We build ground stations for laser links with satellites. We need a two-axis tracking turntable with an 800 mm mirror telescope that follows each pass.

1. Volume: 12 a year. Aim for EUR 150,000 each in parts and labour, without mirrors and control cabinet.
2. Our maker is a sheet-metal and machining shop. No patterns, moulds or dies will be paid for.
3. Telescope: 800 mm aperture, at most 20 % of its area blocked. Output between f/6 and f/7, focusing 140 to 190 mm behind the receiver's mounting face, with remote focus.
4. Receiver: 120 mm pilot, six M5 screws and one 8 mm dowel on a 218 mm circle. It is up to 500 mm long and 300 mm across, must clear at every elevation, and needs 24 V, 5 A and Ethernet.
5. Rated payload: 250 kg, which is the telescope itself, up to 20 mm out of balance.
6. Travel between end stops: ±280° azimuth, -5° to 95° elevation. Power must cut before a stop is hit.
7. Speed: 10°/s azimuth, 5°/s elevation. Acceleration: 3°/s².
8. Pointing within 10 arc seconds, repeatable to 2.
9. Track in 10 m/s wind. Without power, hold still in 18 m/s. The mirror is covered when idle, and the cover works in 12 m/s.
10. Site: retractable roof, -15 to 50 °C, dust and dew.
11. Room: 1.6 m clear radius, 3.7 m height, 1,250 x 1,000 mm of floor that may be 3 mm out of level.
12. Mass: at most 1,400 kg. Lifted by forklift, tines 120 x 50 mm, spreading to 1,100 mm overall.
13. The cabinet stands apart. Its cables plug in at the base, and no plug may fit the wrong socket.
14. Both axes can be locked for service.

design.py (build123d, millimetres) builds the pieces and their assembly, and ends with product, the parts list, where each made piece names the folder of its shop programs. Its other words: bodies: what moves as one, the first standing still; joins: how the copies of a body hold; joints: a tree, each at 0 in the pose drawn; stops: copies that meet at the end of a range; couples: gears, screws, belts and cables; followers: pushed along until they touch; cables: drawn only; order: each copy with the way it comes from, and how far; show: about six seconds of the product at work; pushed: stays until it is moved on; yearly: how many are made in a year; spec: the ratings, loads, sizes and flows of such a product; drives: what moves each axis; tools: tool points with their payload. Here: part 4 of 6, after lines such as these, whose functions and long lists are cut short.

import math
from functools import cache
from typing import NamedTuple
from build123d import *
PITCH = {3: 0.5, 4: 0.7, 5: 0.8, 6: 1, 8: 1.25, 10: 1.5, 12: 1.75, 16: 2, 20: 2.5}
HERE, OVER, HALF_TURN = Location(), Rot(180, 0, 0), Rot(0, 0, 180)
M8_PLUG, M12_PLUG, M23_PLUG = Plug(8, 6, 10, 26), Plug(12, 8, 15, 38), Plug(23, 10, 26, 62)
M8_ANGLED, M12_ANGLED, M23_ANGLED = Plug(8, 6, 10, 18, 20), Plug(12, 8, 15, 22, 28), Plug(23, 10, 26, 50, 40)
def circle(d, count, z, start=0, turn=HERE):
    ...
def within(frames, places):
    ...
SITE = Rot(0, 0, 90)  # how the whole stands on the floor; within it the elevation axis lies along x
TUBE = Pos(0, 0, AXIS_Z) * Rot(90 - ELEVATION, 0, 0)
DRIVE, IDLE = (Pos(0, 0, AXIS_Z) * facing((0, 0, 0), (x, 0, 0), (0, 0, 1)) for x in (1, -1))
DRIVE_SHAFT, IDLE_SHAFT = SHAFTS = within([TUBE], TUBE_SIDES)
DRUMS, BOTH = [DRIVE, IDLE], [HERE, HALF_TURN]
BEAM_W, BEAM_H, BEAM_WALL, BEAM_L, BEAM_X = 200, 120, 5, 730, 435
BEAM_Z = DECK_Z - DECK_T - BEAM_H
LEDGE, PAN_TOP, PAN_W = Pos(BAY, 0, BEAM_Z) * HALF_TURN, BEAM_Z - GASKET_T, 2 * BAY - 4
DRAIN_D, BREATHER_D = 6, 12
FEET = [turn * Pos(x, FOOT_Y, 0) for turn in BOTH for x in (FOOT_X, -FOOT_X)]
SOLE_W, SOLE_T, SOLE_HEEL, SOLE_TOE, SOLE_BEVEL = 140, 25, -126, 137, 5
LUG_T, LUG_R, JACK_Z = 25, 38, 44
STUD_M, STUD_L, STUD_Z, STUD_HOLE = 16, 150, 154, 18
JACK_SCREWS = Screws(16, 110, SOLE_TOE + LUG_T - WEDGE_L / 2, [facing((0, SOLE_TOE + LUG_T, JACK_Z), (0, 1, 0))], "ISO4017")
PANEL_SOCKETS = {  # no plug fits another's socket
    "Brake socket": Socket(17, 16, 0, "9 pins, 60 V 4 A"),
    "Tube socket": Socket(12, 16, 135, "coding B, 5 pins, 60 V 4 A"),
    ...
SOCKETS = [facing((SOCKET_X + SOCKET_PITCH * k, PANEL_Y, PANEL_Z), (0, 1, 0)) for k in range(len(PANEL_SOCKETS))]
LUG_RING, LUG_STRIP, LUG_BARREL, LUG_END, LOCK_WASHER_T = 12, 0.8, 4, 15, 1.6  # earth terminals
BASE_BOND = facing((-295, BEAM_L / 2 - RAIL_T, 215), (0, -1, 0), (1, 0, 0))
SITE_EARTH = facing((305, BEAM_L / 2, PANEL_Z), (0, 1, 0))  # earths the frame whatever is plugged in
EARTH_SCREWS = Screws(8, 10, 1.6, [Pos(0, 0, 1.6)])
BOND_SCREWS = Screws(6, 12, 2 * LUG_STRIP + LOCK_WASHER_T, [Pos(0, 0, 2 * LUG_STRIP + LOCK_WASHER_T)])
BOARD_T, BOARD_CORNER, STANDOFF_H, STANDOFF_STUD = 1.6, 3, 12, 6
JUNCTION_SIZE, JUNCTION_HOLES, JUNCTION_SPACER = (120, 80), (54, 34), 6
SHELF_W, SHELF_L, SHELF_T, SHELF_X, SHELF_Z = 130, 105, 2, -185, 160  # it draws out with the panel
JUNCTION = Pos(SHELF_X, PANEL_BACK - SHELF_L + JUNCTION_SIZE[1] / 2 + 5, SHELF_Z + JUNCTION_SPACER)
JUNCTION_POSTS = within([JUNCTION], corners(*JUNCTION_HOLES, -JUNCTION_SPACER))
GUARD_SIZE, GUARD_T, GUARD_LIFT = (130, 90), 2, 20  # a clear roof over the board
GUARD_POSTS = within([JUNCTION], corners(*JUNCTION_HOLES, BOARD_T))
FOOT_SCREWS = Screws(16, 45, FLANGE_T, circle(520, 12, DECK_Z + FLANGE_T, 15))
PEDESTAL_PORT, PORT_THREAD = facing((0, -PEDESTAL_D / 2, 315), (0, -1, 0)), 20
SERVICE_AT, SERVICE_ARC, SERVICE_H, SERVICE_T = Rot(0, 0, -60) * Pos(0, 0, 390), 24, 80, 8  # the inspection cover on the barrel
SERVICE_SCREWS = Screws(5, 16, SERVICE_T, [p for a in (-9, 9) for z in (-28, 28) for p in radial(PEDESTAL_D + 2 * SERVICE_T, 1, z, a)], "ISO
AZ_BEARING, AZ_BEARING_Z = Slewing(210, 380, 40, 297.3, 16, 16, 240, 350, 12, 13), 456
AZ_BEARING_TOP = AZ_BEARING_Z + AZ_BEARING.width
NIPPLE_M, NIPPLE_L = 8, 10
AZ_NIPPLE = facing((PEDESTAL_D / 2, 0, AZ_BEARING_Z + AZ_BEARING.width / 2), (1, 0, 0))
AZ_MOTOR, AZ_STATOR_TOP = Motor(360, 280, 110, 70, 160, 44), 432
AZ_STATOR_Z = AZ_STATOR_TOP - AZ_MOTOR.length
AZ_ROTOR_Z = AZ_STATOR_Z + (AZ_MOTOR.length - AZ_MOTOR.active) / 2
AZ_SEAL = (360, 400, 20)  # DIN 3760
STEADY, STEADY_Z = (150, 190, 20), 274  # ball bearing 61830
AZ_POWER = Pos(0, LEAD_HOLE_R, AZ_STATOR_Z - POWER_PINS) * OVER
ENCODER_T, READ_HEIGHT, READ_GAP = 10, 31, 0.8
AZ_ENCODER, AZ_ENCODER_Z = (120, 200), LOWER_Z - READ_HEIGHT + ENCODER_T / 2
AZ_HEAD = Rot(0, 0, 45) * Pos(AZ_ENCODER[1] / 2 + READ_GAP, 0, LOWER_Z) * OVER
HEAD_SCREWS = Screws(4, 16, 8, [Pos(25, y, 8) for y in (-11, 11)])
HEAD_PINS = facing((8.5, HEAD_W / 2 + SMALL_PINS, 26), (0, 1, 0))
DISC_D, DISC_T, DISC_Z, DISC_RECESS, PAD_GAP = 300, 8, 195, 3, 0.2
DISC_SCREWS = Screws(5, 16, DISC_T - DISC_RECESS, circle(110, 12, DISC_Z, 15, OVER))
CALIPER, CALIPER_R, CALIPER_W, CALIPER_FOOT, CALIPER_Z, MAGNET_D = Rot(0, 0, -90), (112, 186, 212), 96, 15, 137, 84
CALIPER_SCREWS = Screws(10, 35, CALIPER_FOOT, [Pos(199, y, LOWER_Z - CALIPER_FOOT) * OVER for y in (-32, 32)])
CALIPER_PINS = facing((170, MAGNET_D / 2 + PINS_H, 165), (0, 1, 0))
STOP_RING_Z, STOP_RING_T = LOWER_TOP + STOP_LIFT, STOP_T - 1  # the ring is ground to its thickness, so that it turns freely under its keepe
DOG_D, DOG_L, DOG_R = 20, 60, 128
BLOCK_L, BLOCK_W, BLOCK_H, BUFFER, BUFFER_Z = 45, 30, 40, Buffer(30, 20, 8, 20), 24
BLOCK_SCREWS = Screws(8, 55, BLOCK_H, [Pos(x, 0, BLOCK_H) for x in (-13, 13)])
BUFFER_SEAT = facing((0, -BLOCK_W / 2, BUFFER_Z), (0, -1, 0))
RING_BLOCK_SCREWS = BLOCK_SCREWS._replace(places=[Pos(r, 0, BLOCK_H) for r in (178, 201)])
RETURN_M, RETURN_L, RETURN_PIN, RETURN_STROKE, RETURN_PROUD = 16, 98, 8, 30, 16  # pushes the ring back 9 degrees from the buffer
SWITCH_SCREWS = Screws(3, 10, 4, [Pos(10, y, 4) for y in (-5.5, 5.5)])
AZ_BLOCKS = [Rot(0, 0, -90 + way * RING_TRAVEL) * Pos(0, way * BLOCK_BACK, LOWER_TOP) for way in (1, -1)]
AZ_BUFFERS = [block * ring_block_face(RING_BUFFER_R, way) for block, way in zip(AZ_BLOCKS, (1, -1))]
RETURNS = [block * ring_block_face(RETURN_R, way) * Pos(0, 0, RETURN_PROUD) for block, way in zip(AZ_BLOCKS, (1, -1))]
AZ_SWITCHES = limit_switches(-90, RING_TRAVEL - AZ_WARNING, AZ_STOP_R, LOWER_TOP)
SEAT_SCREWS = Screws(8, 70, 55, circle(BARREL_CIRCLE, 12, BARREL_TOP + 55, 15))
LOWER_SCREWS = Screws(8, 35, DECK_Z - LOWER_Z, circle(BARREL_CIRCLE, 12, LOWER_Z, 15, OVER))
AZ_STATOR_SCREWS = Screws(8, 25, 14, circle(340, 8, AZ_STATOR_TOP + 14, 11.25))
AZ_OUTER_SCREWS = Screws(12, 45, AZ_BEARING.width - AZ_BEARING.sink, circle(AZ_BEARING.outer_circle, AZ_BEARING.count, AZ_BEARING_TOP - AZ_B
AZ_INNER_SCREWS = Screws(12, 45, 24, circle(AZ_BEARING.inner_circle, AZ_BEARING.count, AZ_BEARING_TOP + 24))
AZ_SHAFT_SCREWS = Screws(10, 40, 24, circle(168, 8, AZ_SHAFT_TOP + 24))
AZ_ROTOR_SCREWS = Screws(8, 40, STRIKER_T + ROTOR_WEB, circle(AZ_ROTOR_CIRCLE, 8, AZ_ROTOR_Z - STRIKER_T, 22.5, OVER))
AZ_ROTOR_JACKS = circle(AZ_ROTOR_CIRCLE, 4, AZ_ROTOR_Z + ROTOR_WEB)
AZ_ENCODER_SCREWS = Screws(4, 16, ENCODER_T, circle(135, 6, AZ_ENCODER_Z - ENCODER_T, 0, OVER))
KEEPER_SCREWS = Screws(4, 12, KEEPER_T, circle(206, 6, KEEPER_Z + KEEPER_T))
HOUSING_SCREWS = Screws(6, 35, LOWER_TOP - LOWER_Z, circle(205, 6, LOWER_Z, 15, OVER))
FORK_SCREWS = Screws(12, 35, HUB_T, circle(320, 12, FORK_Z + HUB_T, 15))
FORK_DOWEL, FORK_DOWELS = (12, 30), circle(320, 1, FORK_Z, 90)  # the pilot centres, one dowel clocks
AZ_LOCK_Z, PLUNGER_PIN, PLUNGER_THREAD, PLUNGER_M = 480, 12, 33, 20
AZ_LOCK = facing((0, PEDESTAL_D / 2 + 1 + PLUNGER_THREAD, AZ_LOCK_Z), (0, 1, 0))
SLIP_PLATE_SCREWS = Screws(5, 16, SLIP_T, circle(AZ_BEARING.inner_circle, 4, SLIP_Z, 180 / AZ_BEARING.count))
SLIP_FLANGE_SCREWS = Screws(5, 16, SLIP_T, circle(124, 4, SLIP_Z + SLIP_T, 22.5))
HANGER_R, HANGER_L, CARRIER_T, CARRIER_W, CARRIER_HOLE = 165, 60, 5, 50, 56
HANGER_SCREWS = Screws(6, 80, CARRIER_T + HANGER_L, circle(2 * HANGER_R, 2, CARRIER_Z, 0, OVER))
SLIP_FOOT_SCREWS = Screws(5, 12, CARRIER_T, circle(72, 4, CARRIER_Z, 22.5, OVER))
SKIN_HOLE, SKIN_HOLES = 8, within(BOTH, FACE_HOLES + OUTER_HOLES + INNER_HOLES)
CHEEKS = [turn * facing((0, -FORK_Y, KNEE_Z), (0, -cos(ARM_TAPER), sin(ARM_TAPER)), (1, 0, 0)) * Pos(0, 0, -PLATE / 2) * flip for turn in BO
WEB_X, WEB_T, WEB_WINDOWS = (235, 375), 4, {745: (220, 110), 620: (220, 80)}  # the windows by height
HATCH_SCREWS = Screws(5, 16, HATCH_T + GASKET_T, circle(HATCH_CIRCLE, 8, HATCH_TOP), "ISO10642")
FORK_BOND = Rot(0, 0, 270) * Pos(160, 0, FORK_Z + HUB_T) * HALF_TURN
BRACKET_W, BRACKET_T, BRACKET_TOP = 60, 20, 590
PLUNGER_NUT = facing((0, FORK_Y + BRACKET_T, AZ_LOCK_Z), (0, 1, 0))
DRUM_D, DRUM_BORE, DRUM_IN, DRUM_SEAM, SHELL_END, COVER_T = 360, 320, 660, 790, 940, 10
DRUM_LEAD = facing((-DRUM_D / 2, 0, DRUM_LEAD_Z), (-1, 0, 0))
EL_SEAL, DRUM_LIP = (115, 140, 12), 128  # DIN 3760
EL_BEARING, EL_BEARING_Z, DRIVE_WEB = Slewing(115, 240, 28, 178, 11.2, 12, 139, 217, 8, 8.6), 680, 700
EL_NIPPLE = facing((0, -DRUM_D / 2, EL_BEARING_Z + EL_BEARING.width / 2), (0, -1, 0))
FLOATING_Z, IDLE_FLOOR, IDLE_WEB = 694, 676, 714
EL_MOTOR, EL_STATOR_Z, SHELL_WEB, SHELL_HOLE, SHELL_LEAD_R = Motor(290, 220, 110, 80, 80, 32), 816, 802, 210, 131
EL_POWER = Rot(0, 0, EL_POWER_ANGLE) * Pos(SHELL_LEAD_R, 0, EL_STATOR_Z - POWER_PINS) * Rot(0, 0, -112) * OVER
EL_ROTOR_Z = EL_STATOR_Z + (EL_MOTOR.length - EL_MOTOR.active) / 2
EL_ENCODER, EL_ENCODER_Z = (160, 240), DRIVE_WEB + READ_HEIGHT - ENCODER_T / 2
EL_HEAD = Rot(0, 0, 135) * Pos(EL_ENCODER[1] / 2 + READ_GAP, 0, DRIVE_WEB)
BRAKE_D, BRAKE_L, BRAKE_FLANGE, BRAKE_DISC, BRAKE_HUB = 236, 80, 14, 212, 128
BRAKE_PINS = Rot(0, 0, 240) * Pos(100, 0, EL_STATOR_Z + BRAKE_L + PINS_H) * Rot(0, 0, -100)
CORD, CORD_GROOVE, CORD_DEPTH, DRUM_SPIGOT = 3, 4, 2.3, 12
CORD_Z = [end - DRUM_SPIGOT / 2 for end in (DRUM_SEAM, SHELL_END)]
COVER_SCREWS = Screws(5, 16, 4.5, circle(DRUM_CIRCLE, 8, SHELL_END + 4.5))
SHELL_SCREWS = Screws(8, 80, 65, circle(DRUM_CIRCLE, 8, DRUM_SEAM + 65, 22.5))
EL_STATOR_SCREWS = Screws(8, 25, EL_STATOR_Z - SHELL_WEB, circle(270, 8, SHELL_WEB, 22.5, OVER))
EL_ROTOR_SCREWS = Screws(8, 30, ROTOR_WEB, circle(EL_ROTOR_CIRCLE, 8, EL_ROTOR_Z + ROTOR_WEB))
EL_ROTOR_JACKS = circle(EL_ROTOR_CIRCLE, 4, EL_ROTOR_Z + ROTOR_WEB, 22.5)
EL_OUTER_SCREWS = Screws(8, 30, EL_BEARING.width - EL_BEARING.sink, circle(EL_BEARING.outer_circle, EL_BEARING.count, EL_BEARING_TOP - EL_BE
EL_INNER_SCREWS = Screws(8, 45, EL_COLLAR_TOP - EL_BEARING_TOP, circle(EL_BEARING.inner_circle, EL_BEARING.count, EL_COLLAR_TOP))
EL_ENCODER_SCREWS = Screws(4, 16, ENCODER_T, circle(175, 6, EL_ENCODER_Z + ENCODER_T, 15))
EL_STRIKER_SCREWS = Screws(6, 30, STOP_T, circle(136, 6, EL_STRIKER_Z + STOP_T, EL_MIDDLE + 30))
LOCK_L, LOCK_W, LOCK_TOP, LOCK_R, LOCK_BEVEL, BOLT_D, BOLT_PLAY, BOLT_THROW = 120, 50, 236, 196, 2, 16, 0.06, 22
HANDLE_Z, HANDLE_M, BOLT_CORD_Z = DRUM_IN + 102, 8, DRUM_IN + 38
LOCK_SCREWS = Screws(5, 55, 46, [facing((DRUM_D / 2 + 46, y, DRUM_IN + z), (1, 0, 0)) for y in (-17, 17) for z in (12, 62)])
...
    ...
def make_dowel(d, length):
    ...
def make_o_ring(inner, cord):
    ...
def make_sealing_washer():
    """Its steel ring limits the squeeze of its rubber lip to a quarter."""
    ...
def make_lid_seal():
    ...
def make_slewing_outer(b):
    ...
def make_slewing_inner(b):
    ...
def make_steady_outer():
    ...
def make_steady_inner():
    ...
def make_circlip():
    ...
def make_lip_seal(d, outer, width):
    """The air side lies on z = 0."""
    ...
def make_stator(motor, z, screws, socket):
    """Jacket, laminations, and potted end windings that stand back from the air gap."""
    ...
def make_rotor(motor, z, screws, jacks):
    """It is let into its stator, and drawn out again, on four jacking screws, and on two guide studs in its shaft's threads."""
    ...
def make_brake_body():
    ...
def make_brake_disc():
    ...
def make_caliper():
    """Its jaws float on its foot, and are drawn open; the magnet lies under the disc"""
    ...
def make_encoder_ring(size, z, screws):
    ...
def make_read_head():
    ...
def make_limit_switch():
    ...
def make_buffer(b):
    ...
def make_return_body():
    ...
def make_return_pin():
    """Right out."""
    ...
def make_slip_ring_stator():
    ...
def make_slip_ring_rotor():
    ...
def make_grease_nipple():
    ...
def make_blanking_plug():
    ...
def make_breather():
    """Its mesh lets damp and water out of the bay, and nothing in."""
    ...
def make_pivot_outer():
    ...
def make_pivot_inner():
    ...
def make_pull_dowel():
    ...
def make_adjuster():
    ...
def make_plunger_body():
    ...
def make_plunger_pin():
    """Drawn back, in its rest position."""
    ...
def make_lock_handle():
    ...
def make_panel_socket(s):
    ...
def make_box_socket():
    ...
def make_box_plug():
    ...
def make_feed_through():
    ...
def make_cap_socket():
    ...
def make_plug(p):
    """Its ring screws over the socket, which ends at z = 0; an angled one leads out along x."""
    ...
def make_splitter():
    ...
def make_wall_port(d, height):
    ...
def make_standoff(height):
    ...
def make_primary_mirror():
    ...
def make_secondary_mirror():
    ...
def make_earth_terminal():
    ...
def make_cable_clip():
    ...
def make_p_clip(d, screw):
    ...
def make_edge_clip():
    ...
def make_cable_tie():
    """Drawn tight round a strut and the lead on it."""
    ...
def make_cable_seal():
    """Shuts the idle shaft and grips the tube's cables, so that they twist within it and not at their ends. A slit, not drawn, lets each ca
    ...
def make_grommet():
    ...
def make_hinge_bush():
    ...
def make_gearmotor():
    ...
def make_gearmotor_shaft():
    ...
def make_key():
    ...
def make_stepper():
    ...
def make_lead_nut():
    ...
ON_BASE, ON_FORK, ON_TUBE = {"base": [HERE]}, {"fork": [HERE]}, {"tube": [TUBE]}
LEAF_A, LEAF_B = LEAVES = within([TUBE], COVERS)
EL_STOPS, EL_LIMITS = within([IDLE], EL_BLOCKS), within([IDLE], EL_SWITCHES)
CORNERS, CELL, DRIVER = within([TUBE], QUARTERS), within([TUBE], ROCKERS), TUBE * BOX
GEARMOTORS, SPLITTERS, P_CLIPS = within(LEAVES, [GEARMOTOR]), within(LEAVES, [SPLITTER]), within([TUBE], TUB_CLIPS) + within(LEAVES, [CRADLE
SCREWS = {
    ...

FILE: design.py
    "Foot flange screw": (FOOT_SCREWS, ON_BASE),
    "Service cover screw": (SERVICE_SCREWS, {"base": [SERVICE_AT]}),
    "Seat screw": (SEAT_SCREWS, ON_BASE),
    "Lower seat screw": (LOWER_SCREWS, ON_BASE),
    "Azimuth stator screw": (AZ_STATOR_SCREWS, ON_BASE),
    "Azimuth outer ring screw": (AZ_OUTER_SCREWS, ON_BASE),
    "Keeper screw": (KEEPER_SCREWS, ON_BASE),
    "Housing screw": (HOUSING_SCREWS, ON_BASE),
    "Ring block screw": (RING_BLOCK_SCREWS, {"base": AZ_BLOCKS}),
    "Block screw": (BLOCK_SCREWS, {"fork": EL_STOPS}),
    "Switch screw": (SWITCH_SCREWS, {"base": AZ_SWITCHES, "fork": EL_LIMITS}),
    "Read head screw": (HEAD_SCREWS, {"base": [AZ_HEAD], "fork": [DRIVE * EL_HEAD]}),
    "Azimuth inner ring screw": (AZ_INNER_SCREWS, ON_FORK),
    "Azimuth shaft screw": (AZ_SHAFT_SCREWS, ON_FORK),
    "Azimuth rotor screw": (AZ_ROTOR_SCREWS, ON_FORK),
    "Azimuth encoder screw": (AZ_ENCODER_SCREWS, ON_FORK),
    "Disc screw": (DISC_SCREWS, ON_FORK),
    "Caliper screw": (CALIPER_SCREWS, {"base": [CALIPER]}),
    "Fork screw": (FORK_SCREWS, ON_FORK),
    "Hanger screw": (HANGER_SCREWS, ON_BASE),
    "Slip ring foot screw": (SLIP_FOOT_SCREWS, ON_BASE),
    "Slip ring plate screw": (SLIP_PLATE_SCREWS, ON_FORK),
    "Slip ring flange screw": (SLIP_FLANGE_SCREWS, ON_FORK),
    "Bond screw": (BOND_SCREWS, {"base": [BASE_BOND], "fork": [FORK_BOND]}),
    "Tube bond screw": (TUBE_BOND_SCREWS, {"tube": [IDLE_SHAFT]}),
    "Hatch screw": (HATCH_SCREWS, ON_FORK),
    "Elevation outer ring screw": (EL_OUTER_SCREWS, {"fork": [DRIVE]}),
    "Elevation stator screw": (EL_STATOR_SCREWS, {"fork": DRUMS}),
    "Shell screw": (SHELL_SCREWS, {"fork": DRUMS}),
    "Drum cover screw": (COVER_SCREWS, {"fork": DRUMS}),
    "Lock screw": (LOCK_SCREWS, {"fork": [IDLE]}),
    "Elevation inner ring screw": (EL_INNER_SCREWS, {"tube": [DRIVE_SHAFT]}),
    "Elevation encoder screw": (EL_ENCODER_SCREWS, {"tube": [DRIVE_SHAFT]}),
    "Elevation striker screw": (EL_STRIKER_SCREWS, {"tube": [IDLE_SHAFT]}),
    "Elevation rotor screw": (EL_ROTOR_SCREWS, {"tube": SHAFTS}),
    "Nose screw": (NOSE_SCREWS, {"tube": SHAFTS}),
    "Trunnion screw": (TRUNNION_SCREWS, {"tube": SHAFTS}),
    "Saddle screw": (SADDLE_SCREWS, {"tube": SHAFTS}),
    "Back plate screw": (BACK_SCREWS, ON_TUBE),
    "Post screw": (POST_SCREWS, ON_TUBE),
    "Rocker screw": (ROCKER_SCREWS, {"tube": CELL}),
    "Mirror hub screw": (HUB_SCREWS, ON_TUBE),
    "Port cover screw": (PORT_SCREWS, ON_TUBE),
    "Collar screw": (COLLAR_SCREWS, ON_TUBE),
    "Baffle screw": (BAFFLE_SCREWS, ON_TUBE),
    "Weight screw": (WEIGHT_SCREWS, {"tube": within([TUBE], WEIGHTS)}),
    "Trim screw": (TRIM_SCREWS, {"tube": [TUBE * TRIM]}),
    "Wall screw": (WALL_SCREWS, ON_TUBE),
    "Clip screw": (CLIP_SCREWS, {"tube": P_CLIPS}),
    "Saddle clip screw": (SADDLE_CLIP_SCREWS, {"tube": [IDLE_SHAFT * SADDLE_CLIP]}),
    "Earth screw": (EARTH_SCREWS, {"tube": [TUBE * TUB_EARTH], "base": [SITE_EARTH]}),
    "Box screw": (BOX_SCREWS, {"tube": [DRIVER]}),
    "Driver board screw": (DRIVER_SCREWS, {"tube": [DRIVER]}),
    "Lid screw": (LID_SCREWS, {"tube": [DRIVER]}),
    "Cradle screw": (CRADLE_SCREWS, {"tube": LEAVES}),
    "Gear motor screw": (GEARMOTOR_SCREWS, {"tube": GEARMOTORS}),
    "Shaft end screw": (END_SCREWS, {"leaf_a": GEARMOTORS[:1], "leaf_b": GEARMOTORS[1:]}),
    "Splitter screw": (SPLITTER_SCREWS, {"tube": SPLITTERS}),
    "Leaf screw": (ARM_SCREWS, {"leaf_a": within([LEAF_A], ARMS), "leaf_b": within([LEAF_B], ARMS)}),
    "Node screw": (NODE_SCREWS, {"tube": CORNERS}),
    "Ring screw": (RING_SCREWS, {"tube": CORNERS}),
    "Vane screw": (VANE_SCREWS, {"tube": CORNERS}),
    "Holder screw": (HOLDER_SCREWS, ON_TUBE),
    "Hood screw": (HOOD_SCREWS, ON_TUBE),
    "Mount screw": (MOUNT_SCREWS, ON_TUBE),
    "Stepper screw": (STEPPER_SCREWS, ON_TUBE),
    "Cap screw": (CAP_SCREWS, ON_TUBE),
    "Lead nut screw": (NUT_SCREWS, {"secondary": [TUBE]}),
    "Stem screw": (STEM_SCREWS, {"secondary": [TUBE]}),
    "Pull screw": (PULL_SCREWS, {"secondary": [TUBE]}),
    "Puck screw": (PUCK_SCREWS, {"secondary": [TUBE]}),
}


def screw_places(name):
    pattern, bodies = SCREWS[name]
    return within([frame for frames in bodies.values() for frame in frames], pattern.places)


def at(places, piece):
    return [SITE * place * piece for place in places]


def screws(name):
    pattern = SCREWS[name][0]
    return at(screw_places(name), make_screw(pattern.kind, pattern.m, pattern.length))


STRUTS = within([TUBE], STRUT_FEET)
STRUT_ENDS = within([TUBE], [end for ends in zip(STRUT_FEET, STRUT_HEADS) for end in ends])
BUFFERS, BOLT, HUB = AZ_BUFFERS + within(EL_STOPS, [BUFFER_SEAT]), IDLE * Pos(LOCK_R, 0, 0), TUBE * HUB_TURN
NIPPLES, PORTS = [AZ_NIPPLE, DRIVE * EL_NIPPLE], [*within([TUBE], PURGE_PORTS), PEDESTAL_PORT]
BOX_SOCKETS, END_SENSORS, PINS = within([DRIVER], PLUGS), within(LEAVES, COVER_SENSORS), within(within(LEAVES, [*ARMS, FLAG]), [ARM_PIN_AT])
SENSOR_NUTS = [*within(END_SENSORS, [Pos(0, 0, CRADLE_CHEEKS[0])]), TUBE * FOCUS_SENSOR * Pos(0, 0, MOUNT_TOP - FOCUS_SENSOR.position.Z)]
STEADIES = [Pos(0, 0, STEADY_Z), IDLE_SHAFT * Pos(0, 0, FLOATING_Z)]
GROMMETS = within([TUBE], [*WALL_LEADS, *TOP_LEADS])
TERMINALS = [*within([BASE_BOND, FORK_BOND], [HERE, Rot(0, 0, -45) * Pos(0, 0, LUG_STRIP)]), IDLE_SHAFT * TUBE_BOND]
NUT_Z = BEAM_Z + BEAM_WALL
COVER_INSERT, FOCUS_INSERT, UNIT_INSERT = "coding A, 8 pins, 30 V 2 A", "coding A, 12 pins, 30 V 1.5 A", "coding A, 4 pins, 30 V 3 A"
SUPPLY_INSERT, PAYLOAD_INSERT, BRAKE_INSERT = (PANEL_SOCKETS[name].insert for name in ("Tube socket", "User socket", "Azimuth brake socket"))
UNIT_PLUGS = {  # each motor, brake, read head and sensor has a socket of its own; the plugs, their inserts, and their places on each body
    "Azimuth motor plug": (M23_PLUG, "quick lock, " + PANEL_SOCKETS["Azimuth motor socket"].insert, {"base": [AZ_POWER]}),
    "Elevation motor plug": (M23_ANGLED, PANEL_SOCKETS["Elevation motor socket"].insert, {"fork": [DRIVE * EL_POWER]}),
    "Azimuth brake plug": (M12_PLUG, BRAKE_INSERT, {"base": [CALIPER * CALIPER_PINS]}),
    "Elevation brake plug": (M12_ANGLED, BRAKE_INSERT, {"fork": [IDLE * BRAKE_PINS]}),
    "Read head plug": (M8_PLUG, "coding A, 8 pins, 30 V 1.5 A", {"base": [AZ_HEAD * HEAD_PINS], "fork": [DRIVE * EL_HEAD * HEAD_PINS]}),
    "Payload plug": (M12_PLUG, PAYLOAD_INSERT, {"tube": [IDLE_SHAFT * PAYLOAD_SOCKET * PAYLOAD_PINS]}),
    "Splitter plug": (M12_PLUG, COVER_INSERT, {"tube": within(SPLITTERS, [SPLITTER_PINS])}),
    "Cap plug": (M12_ANGLED, FOCUS_INSERT, {"tube": [TUBE * CAP_LEAD * CAP_PINS]}),
    "Motor plug": (M8_ANGLED, UNIT_INSERT, {"tube": [*within(GEARMOTORS, [GEARMOTOR_PINS]), TUBE * STEPPER_PINS]}),
    "Sensor plug": (M8_ANGLED, "coding A, 3 pins, 60 V 3 A", {"tube": [*within(END_SENSORS, [Pos(0, 0, COVER_SENSOR_L)]), TUBE * FOCUS_SENSOR * Pos(0, 0, FOCUS_SENSOR_L) * Rot(0, 0, 200)]}),
}


def plug_places(name):
    return [place for places in UNIT_PLUGS[name][2].values() for place in places]


def plugs(name):
    return at(plug_places(name), make_plug(UNIT_PLUGS[name][0]))


if __name__ == "__main__":
    assembly = Compound(children=[
        SITE * make_deck(),  # Deck-1
        *at(within(BOTH, [Pos(BEAM_X, 0, BEAM_Z + BEAM_H / 2)]), make_cross_tube()),  # Cross tube
        SITE * make_front_rail(),  # Front rail-1
        SITE * make_rear_rail(),  # Rear rail-1
        *at([Pos(foot.position) * BOTH[foot.position.X < 0] for foot in FEET], make_foot_pad()),  # Foot pad
        *at(FEET, make_sole()),  # Sole
        *at(FEET, make_jack_lug()),  # Jack lug
        *at(FEET, make_sliding_wedge()),  # Sliding wedge
        *at(FEET, make_cap_wedge()),  # Cap wedge
        *at(within(FEET, [Pos(0, 0, STUD_Z)]), make_round(0, STUD_M, -STUD_L, 0, 0.6)),  # Foot stud
        *at(within(FEET, [Pos(0, 0, NUT_Z)]), make_round(17, 30, 0, 3)),  # Foot washer
        *at(within(FEET, [Pos(0, 0, NUT_Z + 3)]), make_nut(STUD_M, 24, 14.8)),  # Foot nut

        *at(within(screw_places("Jack screw"), [Pos(0, 0, -LUG_T) * OVER]), make_nut(JACK_SCREWS.m, 24, 14.8)),  # Jack nut
        *at(within(BOTH, [LEDGE]), make_pan_ledge()),  # Pan ledge
        SITE * make_pan_gasket(),  # Pan gasket-1
        SITE * make_pan(),  # Pan-1
        SITE * Pos(0, 0, PAN_TOP) * make_breather(),  # Breather drain-1
        SITE * make_board_shelf(),  # Board shelf-1
        *at(within(JUNCTION_POSTS, [Pos(0, 0, -SHELF_T)]), make_round(3, 4.2, 0, JUNCTION_SPACER + SHELF_T)),  # Clinch standoff
        SITE * JUNCTION * make_junction_board(),  # Junction board-1
        *at(GUARD_POSTS, make_standoff(GUARD_LIFT)),  # Guard standoff
        SITE * make_board_guard(),  # Board guard-1
        SITE * make_panel_gasket(),  # Panel gasket-1
        SITE * make_connector_panel(),  # Connector panel-1
        SITE * SOCKETS[0] * make_panel_socket(PANEL_SOCKETS["Brake socket"]),  # Brake socket-1
        SITE * SOCKETS[1] * make_panel_socket(PANEL_SOCKETS["Tube socket"]),  # Tube socket-1
        SITE * SOCKETS[2] * make_panel_socket(PANEL_SOCKETS["Azimuth motor socket"]),  # Azimuth motor socket-1
        SITE * SOCKETS[3] * make_panel_socket(PANEL_SOCKETS["Elevation motor socket"]),  # Elevation motor socket-1
        SITE * SOCKETS[4] * make_panel_socket(PANEL_SOCKETS["Elevation encoder socket"]),  # Elevation encoder socket-1
        SITE * SOCKETS[5] * make_panel_socket(PANEL_SOCKETS["Azimuth encoder socket"]),  # Azimuth encoder socket-1
        SITE * SOCKETS[6] * make_panel_socket(PANEL_SOCKETS["User socket"]),  # User socket-1
        SITE * SOCKETS[7] * make_panel_socket(PANEL_SOCKETS["Azimuth brake socket"]),  # Azimuth brake socket-1

        SITE * make_barrel(),  # Barrel-1
        SITE * SERVICE_AT * make_service_cover(),  # Service cover-1
        SITE * make_foot_flange(),  # Foot flange-1
        SITE * make_bearing_seat(),  # Bearing seat-1
        SITE * make_lower_seat(),  # Lower seat-1
        SITE * make_steady_housing(),  # Steady housing-1
        *at(NIPPLES, make_grease_nipple()),  # Grease nipple
        SITE * make_stator(AZ_MOTOR, AZ_STATOR_Z, AZ_STATOR_SCREWS, AZ_POWER),  # Azimuth stator-1
        SITE * make_rotor(AZ_MOTOR, AZ_ROTOR_Z, AZ_ROTOR_SCREWS, AZ_ROTOR_JACKS),  # Azimuth rotor-1
        SITE * Pos(0, 0, AZ_BEARING_Z) * make_slewing_outer(AZ_BEARING),  # Azimuth bearing outer ring-1
        SITE * Pos(0, 0, AZ_BEARING_Z) * make_slewing_inner(AZ_BEARING),  # Azimuth bearing inner ring-1
        SITE * Pos(0, 0, AZ_BEARING_TOP + AZ_SEAL[2]) * OVER * make_lip_seal(*AZ_SEAL),  # Azimuth seal-1
        SITE * make_output_flange(),  # Output flange-1
        SITE * make_azimuth_shaft(),  # Azimuth shaft-1
        SITE * make_azimuth_disc(),  # Azimuth brake disc-1
        SITE * CALIPER * make_caliper(),  # Azimuth brake caliper-1
        SITE * make_azimuth_striker(),  # Azimuth striker-1
        SITE * make_stop_ring(),  # Stop ring-1
        SITE * Pos(0, DOG_R, STOP_RING_Z + 1) * make_dowel(DOG_D, DOG_L),  # Dog pin-1
        SITE * make_ring_keeper(),  # Ring keeper-1
        SITE * make_encoder_ring(AZ_ENCODER, AZ_ENCODER_Z - ENCODER_T, AZ_ENCODER_SCREWS),  # Azimuth encoder ring-1
        *at(STEADIES, make_steady_outer()),  # Steady bearing outer ring
        *at(STEADIES, make_steady_inner()),  # Steady bearing inner ring
        *at(STEADIES, make_circlip()),  # Circlip
        *at(AZ_BLOCKS, make_ring_block()),  # Ring block
        *at(RETURNS, make_return_body()),  # Return plunger body
        *at(RETURNS, make_return_pin()),  # Return plunger pin
        *at(EL_STOPS, make_stop_block()),  # Stop block
        *at(BUFFERS, make_buffer(BUFFER)),  # Buffer
        *at(AZ_SWITCHES + EL_LIMITS, make_limit_switch()),  # Limit switch
        *at([AZ_HEAD, DRIVE * EL_HEAD], make_read_head()),  # Read head

        SITE * make_fork_floor(),  # Fork floor-1
        SITE * make_fork_hub(),  # Fork hub-1
        *at(within(FORK_DOWELS, [Pos(0, 0, -FORK_DOWEL[1] / 2)]), make_dowel(*FORK_DOWEL)),  # Fork dowel
        *at(BOTH, make_beam_face()),  # Beam face
        *at(CHEEKS, make_arm_cheek()),  # Arm cheek
        *at(BOTH, make_outer_skin()),  # Outer skin
        *at(BOTH, make_inner_skin()),  # Inner skin
        SITE * make_beam_top(),  # Beam top-1
        *at(within(BOTH, [Pos(x, 0, 0) for x in WEB_X]), make_beam_web()),  # Beam web
        *at(BOTH, make_lower_rib()),  # Lower rib
        *at(BOTH, make_upper_rib()),  # Upper rib
        SITE * make_hatch_ring(),  # Hatch ring-1
        SITE * make_hatch_gasket(),  # Hatch gasket-1
        SITE * make_hatch(),  # Hatch-1
        *at(SKIN_HOLES, make_blanking_plug()),  # Blanking plug
        SITE * make_slip_ring_plate(),  # Slip ring plate-1
        SITE * make_slip_ring_stator(),  # Slip ring stator-1
        SITE * make_slip_ring_rotor(),  # Slip ring rotor-1
        SITE * make_guide_carrier(),  # Guide carrier-1
        *at(HANGER_SCREWS.places, make_round(6.4, 12, -CARRIER_T - HANGER_L, -CARRIER_T)),  # Hanger sleeve
        *at(TERMINALS, make_earth_terminal()),  # Earth terminal
        *at(within(screw_places("Bond screw") + screw_places("Tube bond screw"), [Pos(0, 0, -LOCK_WASHER_T)]), make_round(6.1, 11.8, 0, LOCK_WASHER_T)),  # Spring lock washer
        SITE * make_plunger_bracket(),  # Plunger bracket-1
        SITE * AZ_LOCK * make_plunger_body(),  # Plunger body-1
        SITE * AZ_LOCK * make_plunger_pin(),  # Plunger pin-1
        SITE * PLUNGER_NUT * make_nut(PLUNGER_M, 30, 10),  # Plunger nut-1

        SITE * DRIVE * make_drive_drum(),  # Drive drum-1
        SITE * IDLE * make_idle_drum(),  # Idle drum-1
        *at(DRUMS, make_drum_shell()),  # Drum shell
        *at(DRUMS, make_drum_cover()),  # Drum cover
        *at(within(DRUMS, [Pos(0, 0, z) for z in CORD_Z]), make_o_ring(DRUM_BORE - 5, CORD)),  # Drum O-ring
        *at(within(DRUMS, [DRUM_LEAD]), make_drum_grommet()),  # Drum grommet
        *at(within(DRUMS, [Pos(0, 0, DRUM_IN)]), make_lip_seal(*EL_SEAL)),  # Elevation seal
        SITE * DRIVE * Pos(0, 0, EL_BEARING_Z) * make_slewing_outer(EL_BEARING),  # Elevation bearing outer ring-1
        SITE * DRIVE_SHAFT * Pos(0, 0, EL_BEARING_Z) * make_slewing_inner(EL_BEARING),  # Elevation bearing inner ring-1
        SITE * DRIVE * make_stator(EL_MOTOR, EL_STATOR_Z, EL_STATOR_SCREWS, EL_POWER),  # Elevation stator-1
        SITE * DRIVE_SHAFT * make_rotor(EL_MOTOR, EL_ROTOR_Z, EL_ROTOR_SCREWS, EL_ROTOR_JACKS),  # Elevation rotor-1
        SITE * DRIVE_SHAFT * make_encoder_ring(EL_ENCODER, EL_ENCODER_Z, EL_ENCODER_SCREWS),  # Elevation encoder ring-1
        SITE * DRIVE_SHAFT * make_drive_shaft(),  # Drive shaft-1
        SITE * IDLE_SHAFT * make_idle_shaft(),  # Idle shaft-1
        SITE * IDLE_SHAFT * make_elevation_striker(),  # Elevation striker-1
        SITE * IDLE * make_brake_body(),  # Brake body-1
        SITE * IDLE_SHAFT * make_brake_disc(),  # Brake disc-1
        SITE * IDLE * make_lock_housing(),  # Lock housing-1
        SITE * BOLT * make_lock_bolt(),  # Lock bolt-1
        SITE * BOLT * Pos(0, 0, BOLT_CORD_Z) * make_o_ring(12.5, 2),  # Bolt O-ring-1
        SITE * IDLE * HANDLE_SEAT * make_lock_handle(),  # Lock handle-1
        SITE * IDLE_SHAFT * make_lock_lug(),  # Lock lug-1
        *at(SHAFTS, make_trunnion()),  # Trunnion
        SITE * IDLE_SHAFT * BUNG_SEAT * make_cable_seal(),  # Cable seal-1
        SITE * DRIVE_SHAFT * BUNG_SEAT * make_bore_cap(),  # Bore cap-1
        *at(SHAFTS, make_saddle()),  # Saddle
        *at(within(SHAFTS, SADDLE_DOWELS), make_pull_dowel()),  # Saddle dowel
        SITE * IDLE_SHAFT * PAYLOAD_SOCKET * make_feed_through(),  # Payload socket-1
        *at(within(within(SHAFTS, TRUNNION_DOWELS + NOSE_DOWELS), [Pos(0, 0, -SMALL_DOWEL[1] / 2)]), make_dowel(*SMALL_DOWEL)),  # Trunnion dowel

        SITE * TUBE * make_tub_shell(),  # Tub shell-1
        SITE * TUBE * make_top_plate(),  # Top plate-1
        SITE * TUBE * make_back_ring(),  # Back ring-1
        *at(within([TUBE * Pos(0, 0, -SMALL_DOWEL[1] / 2)], BACK_DOWELS), make_dowel(*SMALL_DOWEL)),  # Back dowel
        SITE * TUBE * make_back_plate(),  # Back plate-1
        SITE * TUBE * make_port_cover(),  # Port cover-1
        *at(within([TUBE], WEIGHTS), make_balance_weight()),  # Balance weight
        SITE * TUBE * TRIM * make_trim_weight(),  # Trim weight-1
        *at(PORTS, make_wall_port(34, 24)),  # Purge port
        SITE * TUBE * INDICATOR * make_wall_port(30, 14),  # Humidity indicator-1
        *at([TUBE * TUB_EARTH, SITE_EARTH], make_round(8.4, 16, 0, EARTH_SCREWS.grip)),  # Earth washer
        *at(within([TUBE], ADJUSTERS), make_adjuster()),  # Mirror adjuster
        *at(within([TUBE], ADJUSTER_NUTS), make_nut(ADJUSTER_M, 24, 8)),  # Adjuster nut
        *at(CELL, make_pivot_post()),  # Pivot post
        *at(CELL, make_pivot_outer()),  # Pivot bearing outer ring
        *at(CELL, make_pivot_inner()),  # Pivot bearing inner ring
        *at(within(CELL, [Pos(0, 0, PIVOT_TOP)]), make_round(6.4, 12, 0, PIVOT_WASHER_T)),  # Pivot washer
        *at(within([TUBE * Pos(0, 0, -GUIDE_SINK)], GUIDES), make_dowel(*GUIDE_PIN)),  # Rocker guide pin
        *at(CELL, make_rocker()),  # Rocker
        *at(within(CELL, ROCKER_PADS), make_mirror_pad()),  # Mirror pad
        SITE * HUB * make_mirror_hub(),  # Mirror hub-1
        *at(within([HUB], SIDE_PADS), make_side_pad()),  # Side pad
        SITE * HUB * HUB_BUFFER_AT * make_buffer(HUB_BUFFER),  # Hub buffer-1
        SITE * TUBE * make_primary_mirror(),  # Primary mirror-1
        SITE * TUBE * make_mirror_cushion(),  # Mirror cushion-1
        SITE * TUBE * make_mirror_collar(),  # Mirror collar-1
        SITE * TUBE * make_baffle_tube(),  # Baffle tube-1
        SITE * TUBE * make_baffle_bezel(),  # Baffle bezel-1
        SITE * TUBE * make_window_bed(),  # Window bed-1
        SITE * TUBE * Pos(0, 0, BAFFLE_TOP) * make_round(0, WINDOW_D, -WINDOW_T, 0, 0.5),  # Filter window-1
        SITE * DRIVER * make_driver_box(),  # Driver box-1
        SITE * DRIVER * Pos(0, 0, BOX_H - LID_GROOVE_DEPTH / 2) * make_lid_seal(),  # Lid seal-1
        *at(within(screw_places("Box screw"), [Pos(0, 0, -SEAL_WASHER_T)]), make_sealing_washer()),  # Sealing washer
        SITE * DRIVER * make_driver_lid(),  # Driver lid-1
        SITE * DRIVER * Pos(0, 0, DRIVER_Z) * make_driver_board(),  # Driver board-1
        *at(within([DRIVER], DRIVER_POSTS), make_standoff(STANDOFF_H)),  # Standoff
        SITE * BOX_SOCKETS[0] * make_box_socket(),  # Focus socket-1
        SITE * BOX_SOCKETS[0] * make_box_plug(),  # Focus plug-1
        *at(BOX_SOCKETS[1:3], make_box_socket()),  # Box socket
        *at(BOX_SOCKETS[1:3], make_box_plug()),  # Box plug
        SITE * BOX_SOCKETS[3] * make_box_socket(),  # Supply socket-1
        SITE * BOX_SOCKETS[3] * make_box_plug(),  # Supply plug-1
        *at(GROMMETS, make_grommet()),  # Grommet
        *at(P_CLIPS, make_p_clip(LEAD_D, CLIP_SCREWS)),  # P-clip
        SITE * IDLE_SHAFT * SADDLE_CLIP * make_p_clip(SUPPLY_LEAD_D, SADDLE_CLIP_SCREWS),  # Saddle clip-1

        SITE * TUBE * make_cover_rest(),  # Cover rest-1
        *at(LEAVES, make_hinge_cradle()),  # Hinge cradle
        *at(within(LEAVES, LEAF_BUFFERS), make_buffer(LEAF_BUFFER)),  # Leaf buffer
        *at(within(GEARMOTORS, [Pos(0, 0, CRADLE_Y[1] - CRADLE_Y[0])]), make_hinge_bush()),  # Hinge bush
        *at(GEARMOTORS, make_gearmotor()),  # Gear motor
        *at(GEARMOTORS, make_gearmotor_shaft()),  # Gear motor shaft
        *at(GEARMOTORS, make_hinge_shaft()),  # Hinge shaft
        *at(LEAVES, make_cover_leaf()),  # Cover leaf
        *at(within(LEAVES, ARMS), make_leaf_arm()),  # Leaf arm
        *at(within(LEAVES, [FLAG]), make_hinge_flag()),  # Hinge flag
        *at(within(PINS, [Pos(0, 0, -ARM_PIN[1] / 2)]), make_dowel(*ARM_PIN)),  # Arm pin
        *at(within(GEARMOTORS, [KEY_AT]), make_key()),  # Hinge key
        *at(within(screw_places("Shaft end screw"), [Pos(0, 0, -END_WASHER_T)]), make_round(6.4, 18, 0, END_WASHER_T)),  # Shaft end washer
        *at(SPLITTERS, make_splitter()),  # Splitter
        *at(END_SENSORS, make_round(0, SENSOR_M, 0, COVER_SENSOR_L, 0.4)),  # Cover sensor
        SITE * TUBE * FOCUS_SENSOR * make_round(0, SENSOR_M, 0, FOCUS_SENSOR_L, 0.4),  # Focus sensor-1
        *at(SENSOR_NUTS, make_nut(SENSOR_M, 13, 4)),  # Sensor nut

        *at(within(CORNERS, [NODE]), make_node_block()),  # Node block
        *at(within(STRUTS, [Pos(0, 0, STRUT_SEAT)]), make_round(STRUT_BORE, STRUT_D, 0, STRUT_L)),  # Strut tube
        *at(STRUT_ENDS, make_strut_end()),  # Strut end
        SITE * TUBE * CABLE_STRUT * Pos(0, 0, CLIP_AT) * make_cable_clip(),  # Cable clip-1
        *at(within([TUBE * CABLE_STRUT], [Pos(0, 0, z) for z in TIES_AT]), make_cable_tie()),  # Cable tie
        *at(within([TUBE], EDGE_CLIPS), make_edge_clip()),  # Edge clip
        *at(within(CORNERS, [CLEAT]), make_ring_cleat()),  # Ring cleat
        *at(within([TUBE], BOTH), make_ring_half()),  # Ring half
        *at(within(CORNERS, [SLEEVE]), make_ring_sleeve()),  # Ring sleeve
        *at(CORNERS, make_vane()),  # Vane
        *at(within(CORNERS, [VANE_END]), make_vane_end()),  # Vane end
        *at(within(CORNERS, [VANE_END]), make_round(10.1, 16, 0, SHIM_T)),  # Vane shim
        *at(within(screw_places("Vane screw"), [Pos(0, 0, -WASHER_T)]), make_round(10.5, WASHER_D, 0, WASHER_T)),  # Vane washer
        SITE * TUBE * make_spider_hub(),  # Spider hub-1
        SITE * TUBE * make_baffle_holder(),  # Baffle holder-1
        SITE * TUBE * make_secondary_baffle(),  # Secondary baffle-1
        SITE * TUBE * make_focus_mount(),  # Focus mount-1
        SITE * TUBE * make_focus_cap(),  # Focus cap-1
        SITE * TUBE * CAP_LEAD * make_cap_socket(),  # Cap socket-1
        SITE * TUBE * make_stepper(),  # Focus stepper-1
        SITE * TUBE * Pos(0, 0, MOUNT_TOP) * make_round(0, 8, -LEAD_SCREW_L, STEPPER_L - 5, 0.5),  # Lead screw-1
        SITE * TUBE * make_lead_nut(),  # Lead nut-1
        *at(within([TUBE * Pos(0, 0, ROD_Z)], RODS), make_dowel(ROD_D, ROD_L)),  # Guide rod
        *at(within([TUBE], BUSHES), make_round(ROD_D, BUSH_D, 0, BUSH_L, 0.5)),  # Ball bush
        SITE * TUBE * make_focus_slide(),  # Focus slide-1
        SITE * TUBE * make_tilt_plate(),  # Tilt plate-1
        *at(within(screw_places("Pull screw"), [Pos(0, 0, -PULL_SCREWS.grip)]), make_round(SPRING_BORE, SPRING_D, 0, TILT_GAP)),  # Collimation spring
        SITE * TUBE * make_attachment_plate(),  # Attachment plate-1
        *at(within(screw_places("Puck screw"), [Pos(0, 0, -TILT_T)]), make_mirror_puck()),  # Mirror puck
        SITE * TUBE * make_secondary_mirror(),  # Secondary mirror-1

        *plugs("Azimuth motor plug"),  # Azimuth motor plug
        *plugs("Elevation motor plug"),  # Elevation motor plug
        *plugs("Azimuth brake plug"),  # Azimuth brake plug
        *plugs("Elevation brake plug"),  # Elevation brake plug
        *plugs("Read head plug"),  # Read head plug
        *plugs("Payload plug"),  # Payload plug
        *plugs("Splitter plug"),  # Splitter plug
        *plugs("Cap plug"),  # Cap plug
        *plugs("Motor plug"),  # Motor plug
        *plugs("Sensor plug"),  # Sensor plug

        *screws("Jack screw"),  # Jack screw
        *screws("Pan screw"),  # Pan screw
        *screws("Panel screw"),  # Panel screw
        *screws("Junction screw"),  # Junction screw
        *screws("Foot flange screw"),  # Foot flange screw
        *screws("Service cover screw"),  # Service cover screw
        *screws("Seat screw"),  # Seat screw
        *screws("Lower seat screw"),  # Lower seat screw
        *screws("Azimuth stator screw"),  # Azimuth stator screw
        *screws("Azimuth outer ring screw"),  # Azimuth outer ring screw
        *screws("Keeper screw"),  # Keeper screw
        *screws("Housing screw"),  # Housing screw
        *screws("Ring block screw"),  # Ring block screw
        *screws("Block screw"),  # Block screw
        *screws("Switch screw"),  # Switch screw
        *screws("Read head screw"),  # Read head screw
        *screws("Azimuth inner ring screw"),  # Azimuth inner ring screw
        *screws("Azimuth shaft screw"),  # Azimuth shaft screw
        *screws("Azimuth rotor screw"),  # Azimuth rotor screw
        *screws("Azimuth encoder screw"),  # Azimuth encoder screw
        *screws("Disc screw"),  # Disc screw
        *screws("Caliper screw"),  # Caliper screw
        *screws("Fork screw"),  # Fork screw
        *screws("Hanger screw"),  # Hanger screw
        *screws("Slip ring foot screw"),  # Slip ring foot screw
        *screws("Slip ring plate screw"),  # Slip ring plate screw
        *screws("Slip ring flange screw"),  # Slip ring flange screw
        *screws("Bond screw"),  # Bond screw
        *screws("Tube bond screw"),  # Tube bond screw
        *screws("Hatch screw"),  # Hatch screw
        *screws("Elevation outer ring screw"),  # Elevation outer ring screw
        *screws("Elevation stator screw"),  # Elevation stator screw
        *screws("Shell screw"),  # Shell screw
        *screws("Drum cover screw"),  # Drum cover screw
        *screws("Lock screw"),  # Lock screw
        *screws("Elevation inner ring screw"),  # Elevation inner ring screw
        *screws("Elevation encoder screw"),  # Elevation encoder screw
        *screws("Elevation striker screw"),  # Elevation striker screw
        *screws("Elevation rotor screw"),  # Elevation rotor screw
        *screws("Nose screw"),  # Nose screw
        *screws("Trunnion screw"),  # Trunnion screw
        *screws("Saddle screw"),  # Saddle screw
        *screws("Back plate screw"),  # Back plate screw
        *screws("Post screw"),  # Post screw
        *screws("Rocker screw"),  # Rocker screw
        *screws("Mirror hub screw"),  # Mirror hub screw
        *screws("Port cover screw"),  # Port cover screw
        *screws("Collar screw"),  # Collar screw
        *screws("Baffle screw"),  # Baffle screw
        *screws("Weight screw"),  # Weight screw
        *screws("Trim screw"),  # Trim screw
        *screws("Wall screw"),  # Wall screw
        *screws("Clip screw"),  # Clip screw
        *screws("Saddle clip screw"),  # Saddle clip screw
        *screws("Earth screw"),  # Earth screw
        *screws("Box screw"),  # Box screw
        *screws("Driver board screw"),  # Driver board screw
        *screws("Lid screw"),  # Lid screw
        *screws("Cradle screw"),  # Cradle screw
        *screws("Gear motor screw"),  # Gear motor screw
        *screws("Shaft end screw"),  # Shaft end screw
        *screws("Splitter screw"),  # Splitter screw
        *screws("Leaf screw"),  # Leaf screw
        *screws("Node screw"),  # Node screw
        *screws("Ring screw"),  # Ring screw
        *screws("Vane screw"),  # Vane screw
        *screws("Holder screw"),  # Holder screw
        *screws("Hood screw"),  # Hood screw
        *screws("Mount screw"),  # Mount screw
        *screws("Stepper screw"),  # Stepper screw
        *screws("Cap screw"),  # Cap screw
        *screws("Lead nut screw"),  # Lead nut screw
        *screws("Stem screw"),  # Stem screw
        *screws("Pull screw"),  # Pull screw
        *screws("Puck screw"),  # Puck screw
    ])

# ---------------------------------------------------------------- bill of pieces

S235, S355, C45, ALLOY, STAINLESS = "mild steel S235", "structural steel S355", "steel C45", "alloy steel 42CrMo4", "stainless steel 304"
AL, AL_SHEET, AL_SECTION, ACETAL, EPDM = "aluminium 6061-T6", "aluminium 5052-H32", "aluminium 6063-T6", "acetal (POM)", "rubber EPDM"
TITANIUM, FOAM, POLYCARBONATE = "titanium grade 2", "foam", "PC"

RED, LILAC, BLACK, BLACKENED, RUBBER = "#e01812 paint", "#b4a2f4 paint", "black paint", "blackened steel", "black rubber"


def spot(place):
    return [round(c, 3) for c in place.position]


def way(frame, direction=(0, 0, 1)):
    return [round(c, 6) + 0 for c in (SITE * frame * Pos(*direction)).position - (SITE * frame).position]


def threads(places, m, depth, pitch=None, male=False, under=0):
    return [{"male": male, "d": m, "pitch": pitch or PITCH[m], "from": spot(p * Pos(0, 0, -under)), "to": spot(p * Pos(0, 0, -under - depth))} for p in places]


def made(material, finish, more=(), **copies):
    return {"material": material, "finish": finish, **dict(more)}, copies


def standard(what, **copies):
    return {"bought": what}, copies


def bought(what, material, finish, grams, more=(), **copies):
    return {"bought": what, "material": material, "finish": finish, "grams": grams, **dict(more)}, copies


def buffer(b, grams, **copies):
    return bought(f"rubber buffer {b.d} x {b.h} M{b.m}, stud {b.stud} mm", "rubber NR", RUBBER, grams, {"threads": threads([HERE], b.m, b.stud, male=True)}, **copies)


def pin_threads(place, plug):
    return threads([place], plug.m, plug.reach + 1, 1, male=True)


def unit_plug(p, insert, bodies):
    return bought(f"keyed cable plug M{p.m}, {'angled' if p.arm else 'straight'}, {insert}", "PA6", "black plastic", round(p.d**2 * (p.length + p.arm) / 400),
                  {"threads": threads([HERE], p.m, p.reach, 1)}, **{body: len(places) for body, places in bodies.items()})


def standoff(height, grams, **copies):
    return bought(f"brass standoff M3 x {height}, with stud", "brass", "brass", grams, {"threads": threads([HERE], 3, STANDOFF_STUD, male=True) + threads([HERE], 3, 7, under=-height)}, **copies)


def panel_socket(s):
    return bought(f"keyed circular socket M{s.shell}, {s.insert}, panel thread M{s.thread}x1.5", "brass", "nickel", 3 * s.shell, {"threads": threads([HERE], s.thread, 10, 1.5, male=True)}, base=1)


def box_socket(insert, count=1):
    return bought(f"keyed circular socket M12, {insert}, panel thread M16x1.5", "brass", "nickel", 22, {"threads": SOCKET_THREAD + threads([HERE], 12, 9, 1, under=-4)}, tube=count)


def box_plug(insert, count=1):
    return bought(f"keyed cable plug M12, {insert}", "brass", "nickel", 25, {"threads": threads([HERE], 12, 8, 1, male=True, under=-4)}, tube=count)


def sensor(length, grams, count):
    return bought(f"inductive sensor M{SENSOR_M}x1 x {length}, flush, 24 V PNP, range 2 mm on all metals, M8 socket", "stainless steel", "stainless steel", grams,
                  {"threads": threads([HERE], SENSOR_M, length, 1, male=True, under=-length)}, tube=count)


AZ_TORQUER = "frameless torque motor 360 x 110, bore 160, 200 N m, 450 N m peak, 220 V 8 A, with thermistor and M23 socket"
EL_TORQUER = "frameless torque motor 290 x 110, bore 80, 130 N m, 300 N m peak, 220 V 6 A, with thermistor and M23 socket"
AZ_SLEWING, EL_SLEWING = "bolted crossed roller bearing 210 x 380 x 40, static 281 kN", "bolted crossed roller bearing 115 x 240 x 28, static 135 kN"
THIN_BEARING, BRAKE = "deep groove ball bearing 61830, 150 x 190 x 20, static 61 kN", "spring-applied brake 200 N m, 24 V 85 W, splined hub, bore 80, M12 socket"
PLUNGER, STEPPER = "index plunger with spring and rest position, pin 12, M20x1.5", "stepper motor NEMA 17 x 40, 0.42 N m, 1.7 A, with lead screw Tr8 x 2 x 100 and M8 socket"
WORM_MOTOR = "self-locking worm gear motor 24 V 1.1 A, 4 rpm, 16 N m, hollow shaft 14 with keyway, slip clutch 28 N m, M8 socket"
PIVOT, RACE = "spherical plain bearing GE 10 C, 10 x 19 x 9, PTFE lined, static 22 kN", ("bearing steel", "ground steel")
SLIP_RING = "slip ring 86 x 360, bore 12.7, with flexible drive flange: 4 x 400 V 15 A, 7 x 24 V 6 A, 27 signals, Ethernet"
RETURN_PLUNGER = f"long-stroke spring plunger M{RETURN_M} x {RETURN_L}, pin {RETURN_PIN}, stroke {RETURN_STROKE}, 45 to 110 N"
SOCKET_THREAD = threads([HERE], PLUG_THREAD, PLUG_TAIL, 1.5, male=True)
WALL_THREAD = {"threads": threads([HERE], PORT_THREAD, 12, 1.5, male=True)}
BILL = {  # each with its count on each body
    "Deck": made(S235, RED, base=1),
    "Cross tube": made(S235, RED, base=2),
    "Front rail": made(S235, RED, base=1),
    "Rear rail": made(S235, RED, base=1),
    "Foot pad": made(S235, RED, base=4),
    "Sole": made(S235, RED, {"threads": threads([Pos(0, 0, SOLE_T)], STUD_M, SOLE_T)}, base=4),
    "Jack lug": made(S235, RED, base=4),
    "Sliding wedge": made(C45, RED, base=4),
    "Cap wedge": made(C45, RED, base=4),
    "Foot stud": standard(f"ROD M{STUD_M}x{STUD_L}", base=4),
    "Foot washer": standard(f"ISO7089 M{STUD_M}", base=4),
    "Foot nut": standard(f"ISO4032 M{STUD_M}", base=4),
    "Jack nut": standard(f"ISO4032 M{JACK_SCREWS.m}", base=4),
    "Pan ledge": made(S235, RED, base=2),
    "Pan gasket": made(FOAM, RUBBER, base=1),
    "Pan": made(AL_SHEET, RED, base=1),
    "Breather drain": bought(f"snap-in breather drain with mesh for a hole of {BREATHER_D}, IP66", "rubber EPDM", RUBBER, 2, base=1),
    "Board shelf": made(AL_SHEET, BLACK, base=1),
    "Clinch standoff": standard(f"STANDOFF M3x{JUNCTION_SPACER + SHELF_T}", base=4),
    "Junction board": made("FR4", "green", base=1),
    "Guard standoff": standoff(GUARD_LIFT, 4.5, base=4),
    "Board guard": made(POLYCARBONATE, "clear", base=1),
    "Panel gasket": made(FOAM, RUBBER, base=1),
    "Connector panel": made(AL, BLACK, base=1),
    **{name: panel_socket(s) for name, s in PANEL_SOCKETS.items()},

    "Barrel": made(S355, BLACK, base=1),
    "Service cover": made(AL_SHEET, BLACK, base=1),
    "Foot flange": made(S355, BLACK, base=1),
    "Bearing seat": made(C45, BLACK, base=1),
    "Lower seat": made(AL, "aluminium", base=1),
    "Steady housing": made(C45, BLACKENED, base=1),
    "Grease nipple": bought(f"flush funnel grease nipple M{NIPPLE_M} x {NIPPLE_L}", "zinc steel", "zinc steel", 3, {"threads": threads([HERE], NIPPLE_M, NIPPLE_L, male=True)}, base=1, fork=1),
    "Azimuth stator": bought(AZ_TORQUER, "laminated steel and copper", "copper", 23000, {"threads": threads(AZ_STATOR_SCREWS.places, 8, 14, under=AZ_STATOR_SCREWS.grip) + pin_threads(AZ_POWER, M23_PLUG)}, base=1),
    "Azimuth rotor": bought(AZ_TORQUER, "steel with NdFeB magnets", "nickel", 10500, fork=1),
    "Azimuth bearing outer ring": bought(AZ_SLEWING, *RACE, 11895, base=1),
    "Azimuth bearing inner ring": bought(AZ_SLEWING, *RACE, 9405, {"threads": threads(circle(AZ_BEARING.inner_circle, AZ_BEARING.count, AZ_BEARING.width), AZ_BEARING.m, AZ_BEARING.width)}, fork=1),
    "Azimuth seal": bought("rotary shaft seal 360 x 400 x 20, type A, nbr", "rubber NBR", RUBBER, 520, base=1),
    "Output flange": made(ALLOY, BLACKENED, fork=1),
    "Azimuth shaft": made(ALLOY, BLACKENED, fork=1),
    "Azimuth brake disc": made(C45, BLACKENED, fork=1),
    "Azimuth brake caliper": bought(f"spring-applied caliper brake 200 N m on a disc {DISC_D} x {DISC_T}, 24 V 60 W, with varistor and M12 socket", "steel", "zinc steel", 5500,
                                    {"threads": pin_threads(CALIPER_PINS, M12_PLUG)}, base=1),
    "Azimuth striker": made(S355, BLACKENED, fork=1),
    "Stop ring": made(S355, BLACKENED, ring=1),
    "Dog pin": standard(f"ISO2338 {DOG_D}x{DOG_L}", ring=1),
    "Ring keeper": made(S235, BLACKENED, base=1),
    "Azimuth encoder ring": bought("absolute encoder scale ring 120 x 200, 26 bit", "stainless steel", "stainless steel", 1500, fork=1),
    "Steady bearing outer ring": bought(THIN_BEARING, *RACE, 529, base=1, fork=1),
    "Steady bearing inner ring": bought(THIN_BEARING, *RACE, 616, fork=1, tube=1),
    "Circlip": bought("shaft circlip DIN 471 150 x 4, groove 145 x 4.15", "spring steel", BLACKENED, 135, fork=1, tube=1),
    "Ring block": made(S235, BLACKENED, base=2),
    "Return plunger body": bought(RETURN_PLUNGER, "steel", BLACKENED, 100, {"threads": threads([HERE], RETURN_M, RETURN_L, male=True)}, base=2),
    "Return plunger pin": bought(RETURN_PLUNGER, "hardened steel", "steel", 21, return_a=1, return_b=1),
    "Stop block": made(S235, BLACKENED, fork=2),
    "Buffer": buffer(BUFFER, 35, base=2, fork=2),
    "Limit switch": bought("inductive limit switch 32 x 20 x 8, 24 V PNP, normally closed, range 4 mm", "PBT", "yellow plastic", 25, base=2, fork=2),
    "Read head": bought("absolute encoder read head with turn counter, BiSS-C, 5 V 0.25 A, M8 socket", "aluminium", "black anodised aluminium", 70, {"threads": pin_threads(HEAD_PINS, M8_PLUG)}, base=1, fork=1),

    "Fork floor": made(S235, LILAC, fork=1),
    "Fork hub": made(S355, LILAC, fork=1),
    "Fork dowel": standard("ISO2338 {}x{}".format(*FORK_DOWEL), fork=1),
    "Beam face": made(S235, LILAC, fork=2),
    "Arm cheek": made(S235, LILAC, fork=4),
    "Outer skin": made(S235, LILAC, fork=2),
    "Inner skin": made(S235, LILAC, fork=2),
    "Beam top": made(S235, LILAC, fork=1),
    "Beam web": made(S235, LILAC, fork=4),
    "Lower rib": made(S235, LILAC, fork=2),
    "Upper rib": made(S235, LILAC, fork=2),
    "Hatch ring": made(S235, LILAC, fork=1),
    "Hatch gasket": made(FOAM, RUBBER, fork=1),
    "Hatch": made(AL_SHEET, LILAC, fork=1),
    "Blanking plug": bought(f"push-in sealing plug for a hole of {SKIN_HOLE}", "rubber EPDM", RUBBER, 0.5, fork=len(SKIN_HOLES)),
    "Slip ring plate": made(AL, "aluminium", fork=1),
    "Slip ring stator": bought(SLIP_RING, "aluminium", "black anodised aluminium", 2200, {"threads": threads(SLIP_FOOT_SCREWS.places, SLIP_FOOT_SCREWS.m, 8.6, under=SLIP_FOOT_SCREWS.grip)}, base=1),
    "Slip ring rotor": bought(SLIP_RING, "aluminium", "aluminium", 1700, fork=1),
    "Guide carrier": made(S235, BLACKENED, base=1),
    "Hanger sleeve": bought(f"spacer sleeve 6.4 x 12 x {HANGER_L}, aluminium", "aluminium", "aluminium", 13, base=2),
    "Earth terminal": bought("bare crimp ring terminal M6, 1.5-2.5 mm2", "copper, tinned", "tin", 1.1, base=2, fork=2, tube=1),
    "Spring lock washer": bought("spring lock washer M6, DIN 127 B, 6.1 x 11.8 x 1.6", "zinc steel", "zinc steel", 0.9, base=1, fork=1, tube=1),
    "Plunger bracket": made(S235, LILAC, {"threads": threads([PLUNGER_NUT], PLUNGER_M, BRACKET_T, 1.5)}, fork=1),
    "Plunger body": bought(PLUNGER, "zinc steel", "zinc steel", 66, {"threads": threads([HERE], PLUNGER_M, PLUNGER_THREAD, 1.5, male=True)}, fork=1),
    "Plunger pin": bought(PLUNGER, "steel pin, blackened, with a pa6 knob", "black", 66, plunger=1),
    "Plunger nut": standard(f"ISO4035 M{PLUNGER_M}x1.5", fork=1),

    "Drive drum": made(S355, LILAC, fork=1),
    "Idle drum": made(S355, LILAC, fork=1),
    "Drum shell": made(AL, LILAC, fork=2),
    "Drum cover": made(AL, LILAC, fork=2),
    "Drum O-ring": standard(f"ORING {DRUM_BORE - 5}x{CORD}", fork=4),
    "Drum grommet": made(ACETAL, "white plastic", fork=2),
    "Elevation seal": bought("rotary shaft seal 115 x 140 x 12, type A, nbr", "rubber NBR", RUBBER, 70, fork=2),
    "Elevation bearing outer ring": bought(EL_SLEWING, *RACE, 3971, fork=1),
    "Elevation bearing inner ring": bought(EL_SLEWING, *RACE, 2829, {"threads": threads(circle(EL_BEARING.inner_circle, EL_BEARING.count, EL_BEARING.width), EL_BEARING.m, EL_BEARING.width)}, tube=1),
    "Elevation stator": bought(EL_TORQUER, "laminated steel and copper", "copper", 16500, {"threads": threads(EL_STATOR_SCREWS.places, 8, 14, under=EL_STATOR_SCREWS.grip) + pin_threads(EL_POWER, M23_PLUG)}, fork=1),
    "Elevation rotor": bought(EL_TORQUER, "steel with NdFeB magnets", "nickel", 8500, tube=1),
    "Elevation encoder ring": bought("absolute encoder scale ring 160 x 240, 26 bit", "stainless steel", "stainless steel", 1900, tube=1),
    "Drive shaft": made(ALLOY, BLACKENED, tube=1),
    "Idle shaft": made(ALLOY, BLACKENED, tube=1),
    "Elevation striker": made(S355, BLACKENED, tube=1),
    "Brake body": bought(BRAKE, "steel", "zinc steel", 17000, {"threads": threads(EL_STATOR_SCREWS.places, 8, BRAKE_FLANGE, under=EL_STATOR_SCREWS.grip) + pin_threads(BRAKE_PINS, M12_PLUG)}, fork=1),
    "Brake disc": bought(BRAKE, "steel with friction lining", "steel", 2200, tube=1),
    "Lock housing": made(STAINLESS, "stainless steel", fork=1),
    "Lock bolt": made(STAINLESS, "stainless steel", bolt=1),
    "Bolt O-ring": standard("ORING 12.5x2", bolt=1),
    "Lock handle": bought("ball handle 25 on a stem M8 x 38, A2-70", "stainless steel", "stainless steel", 76, {"threads": threads([HERE], HANDLE_M, 14, male=True)}, bolt=1),
    "Lock lug": made(AL, BLACK, tube=1),
    "Trunnion": made(AL, BLACK, tube=2),
    "Cable seal": bought(f"slit sealing insert {BUNG_D} x {BUNG_L} for plugged cables, 2 x 8 and 1 x 3.5", "rubber EPDM", RUBBER, 55, tube=1),
    "Bore cap": made(AL, "aluminium", tube=1),
    "Saddle": made(AL, BLACK, tube=2),
    "Saddle dowel": bought("pull dowel ISO 8735 {} m6 x {}, tapped M5".format(*SADDLE_DOWEL), "hardened steel", "steel", 14, tube=4),
    "Payload socket": bought(f"keyed panel feed-through M12, {PAYLOAD_INSERT}, panel thread M16x1.5", "brass", "nickel", 30, {"threads": SOCKET_THREAD + pin_threads(PAYLOAD_PINS, M12_PLUG)}, tube=1),
    "Trunnion dowel": standard("ISO2338 {}x{}".format(*SMALL_DOWEL), tube=4),

    "Tub shell": made(AL_SHEET, BLACK, tube=1),
    "Top plate": made(AL_SHEET, BLACK, tube=1),
    "Back ring": made(AL_SHEET, BLACK, tube=1),
    "Back dowel": standard("ISO2338 {}x{}".format(*SMALL_DOWEL), tube=2),
    "Back plate": made(AL_SHEET, BLACK, {"threads": threads(ADJUSTER_NUTS, ADJUSTER_M, TUB_PLATE, 1.5)}, tube=1),
    "Port cover": made(AL_SHEET, BLACK, tube=1),
    "Balance weight": made(S235, BLACK, tube=2),
    "Trim weight": made(S235, BLACK, tube=1),
    "Purge port": bought("dry air purge port with cap, M20x1.5", "aluminium", RED, 45, WALL_THREAD, tube=2, base=1),
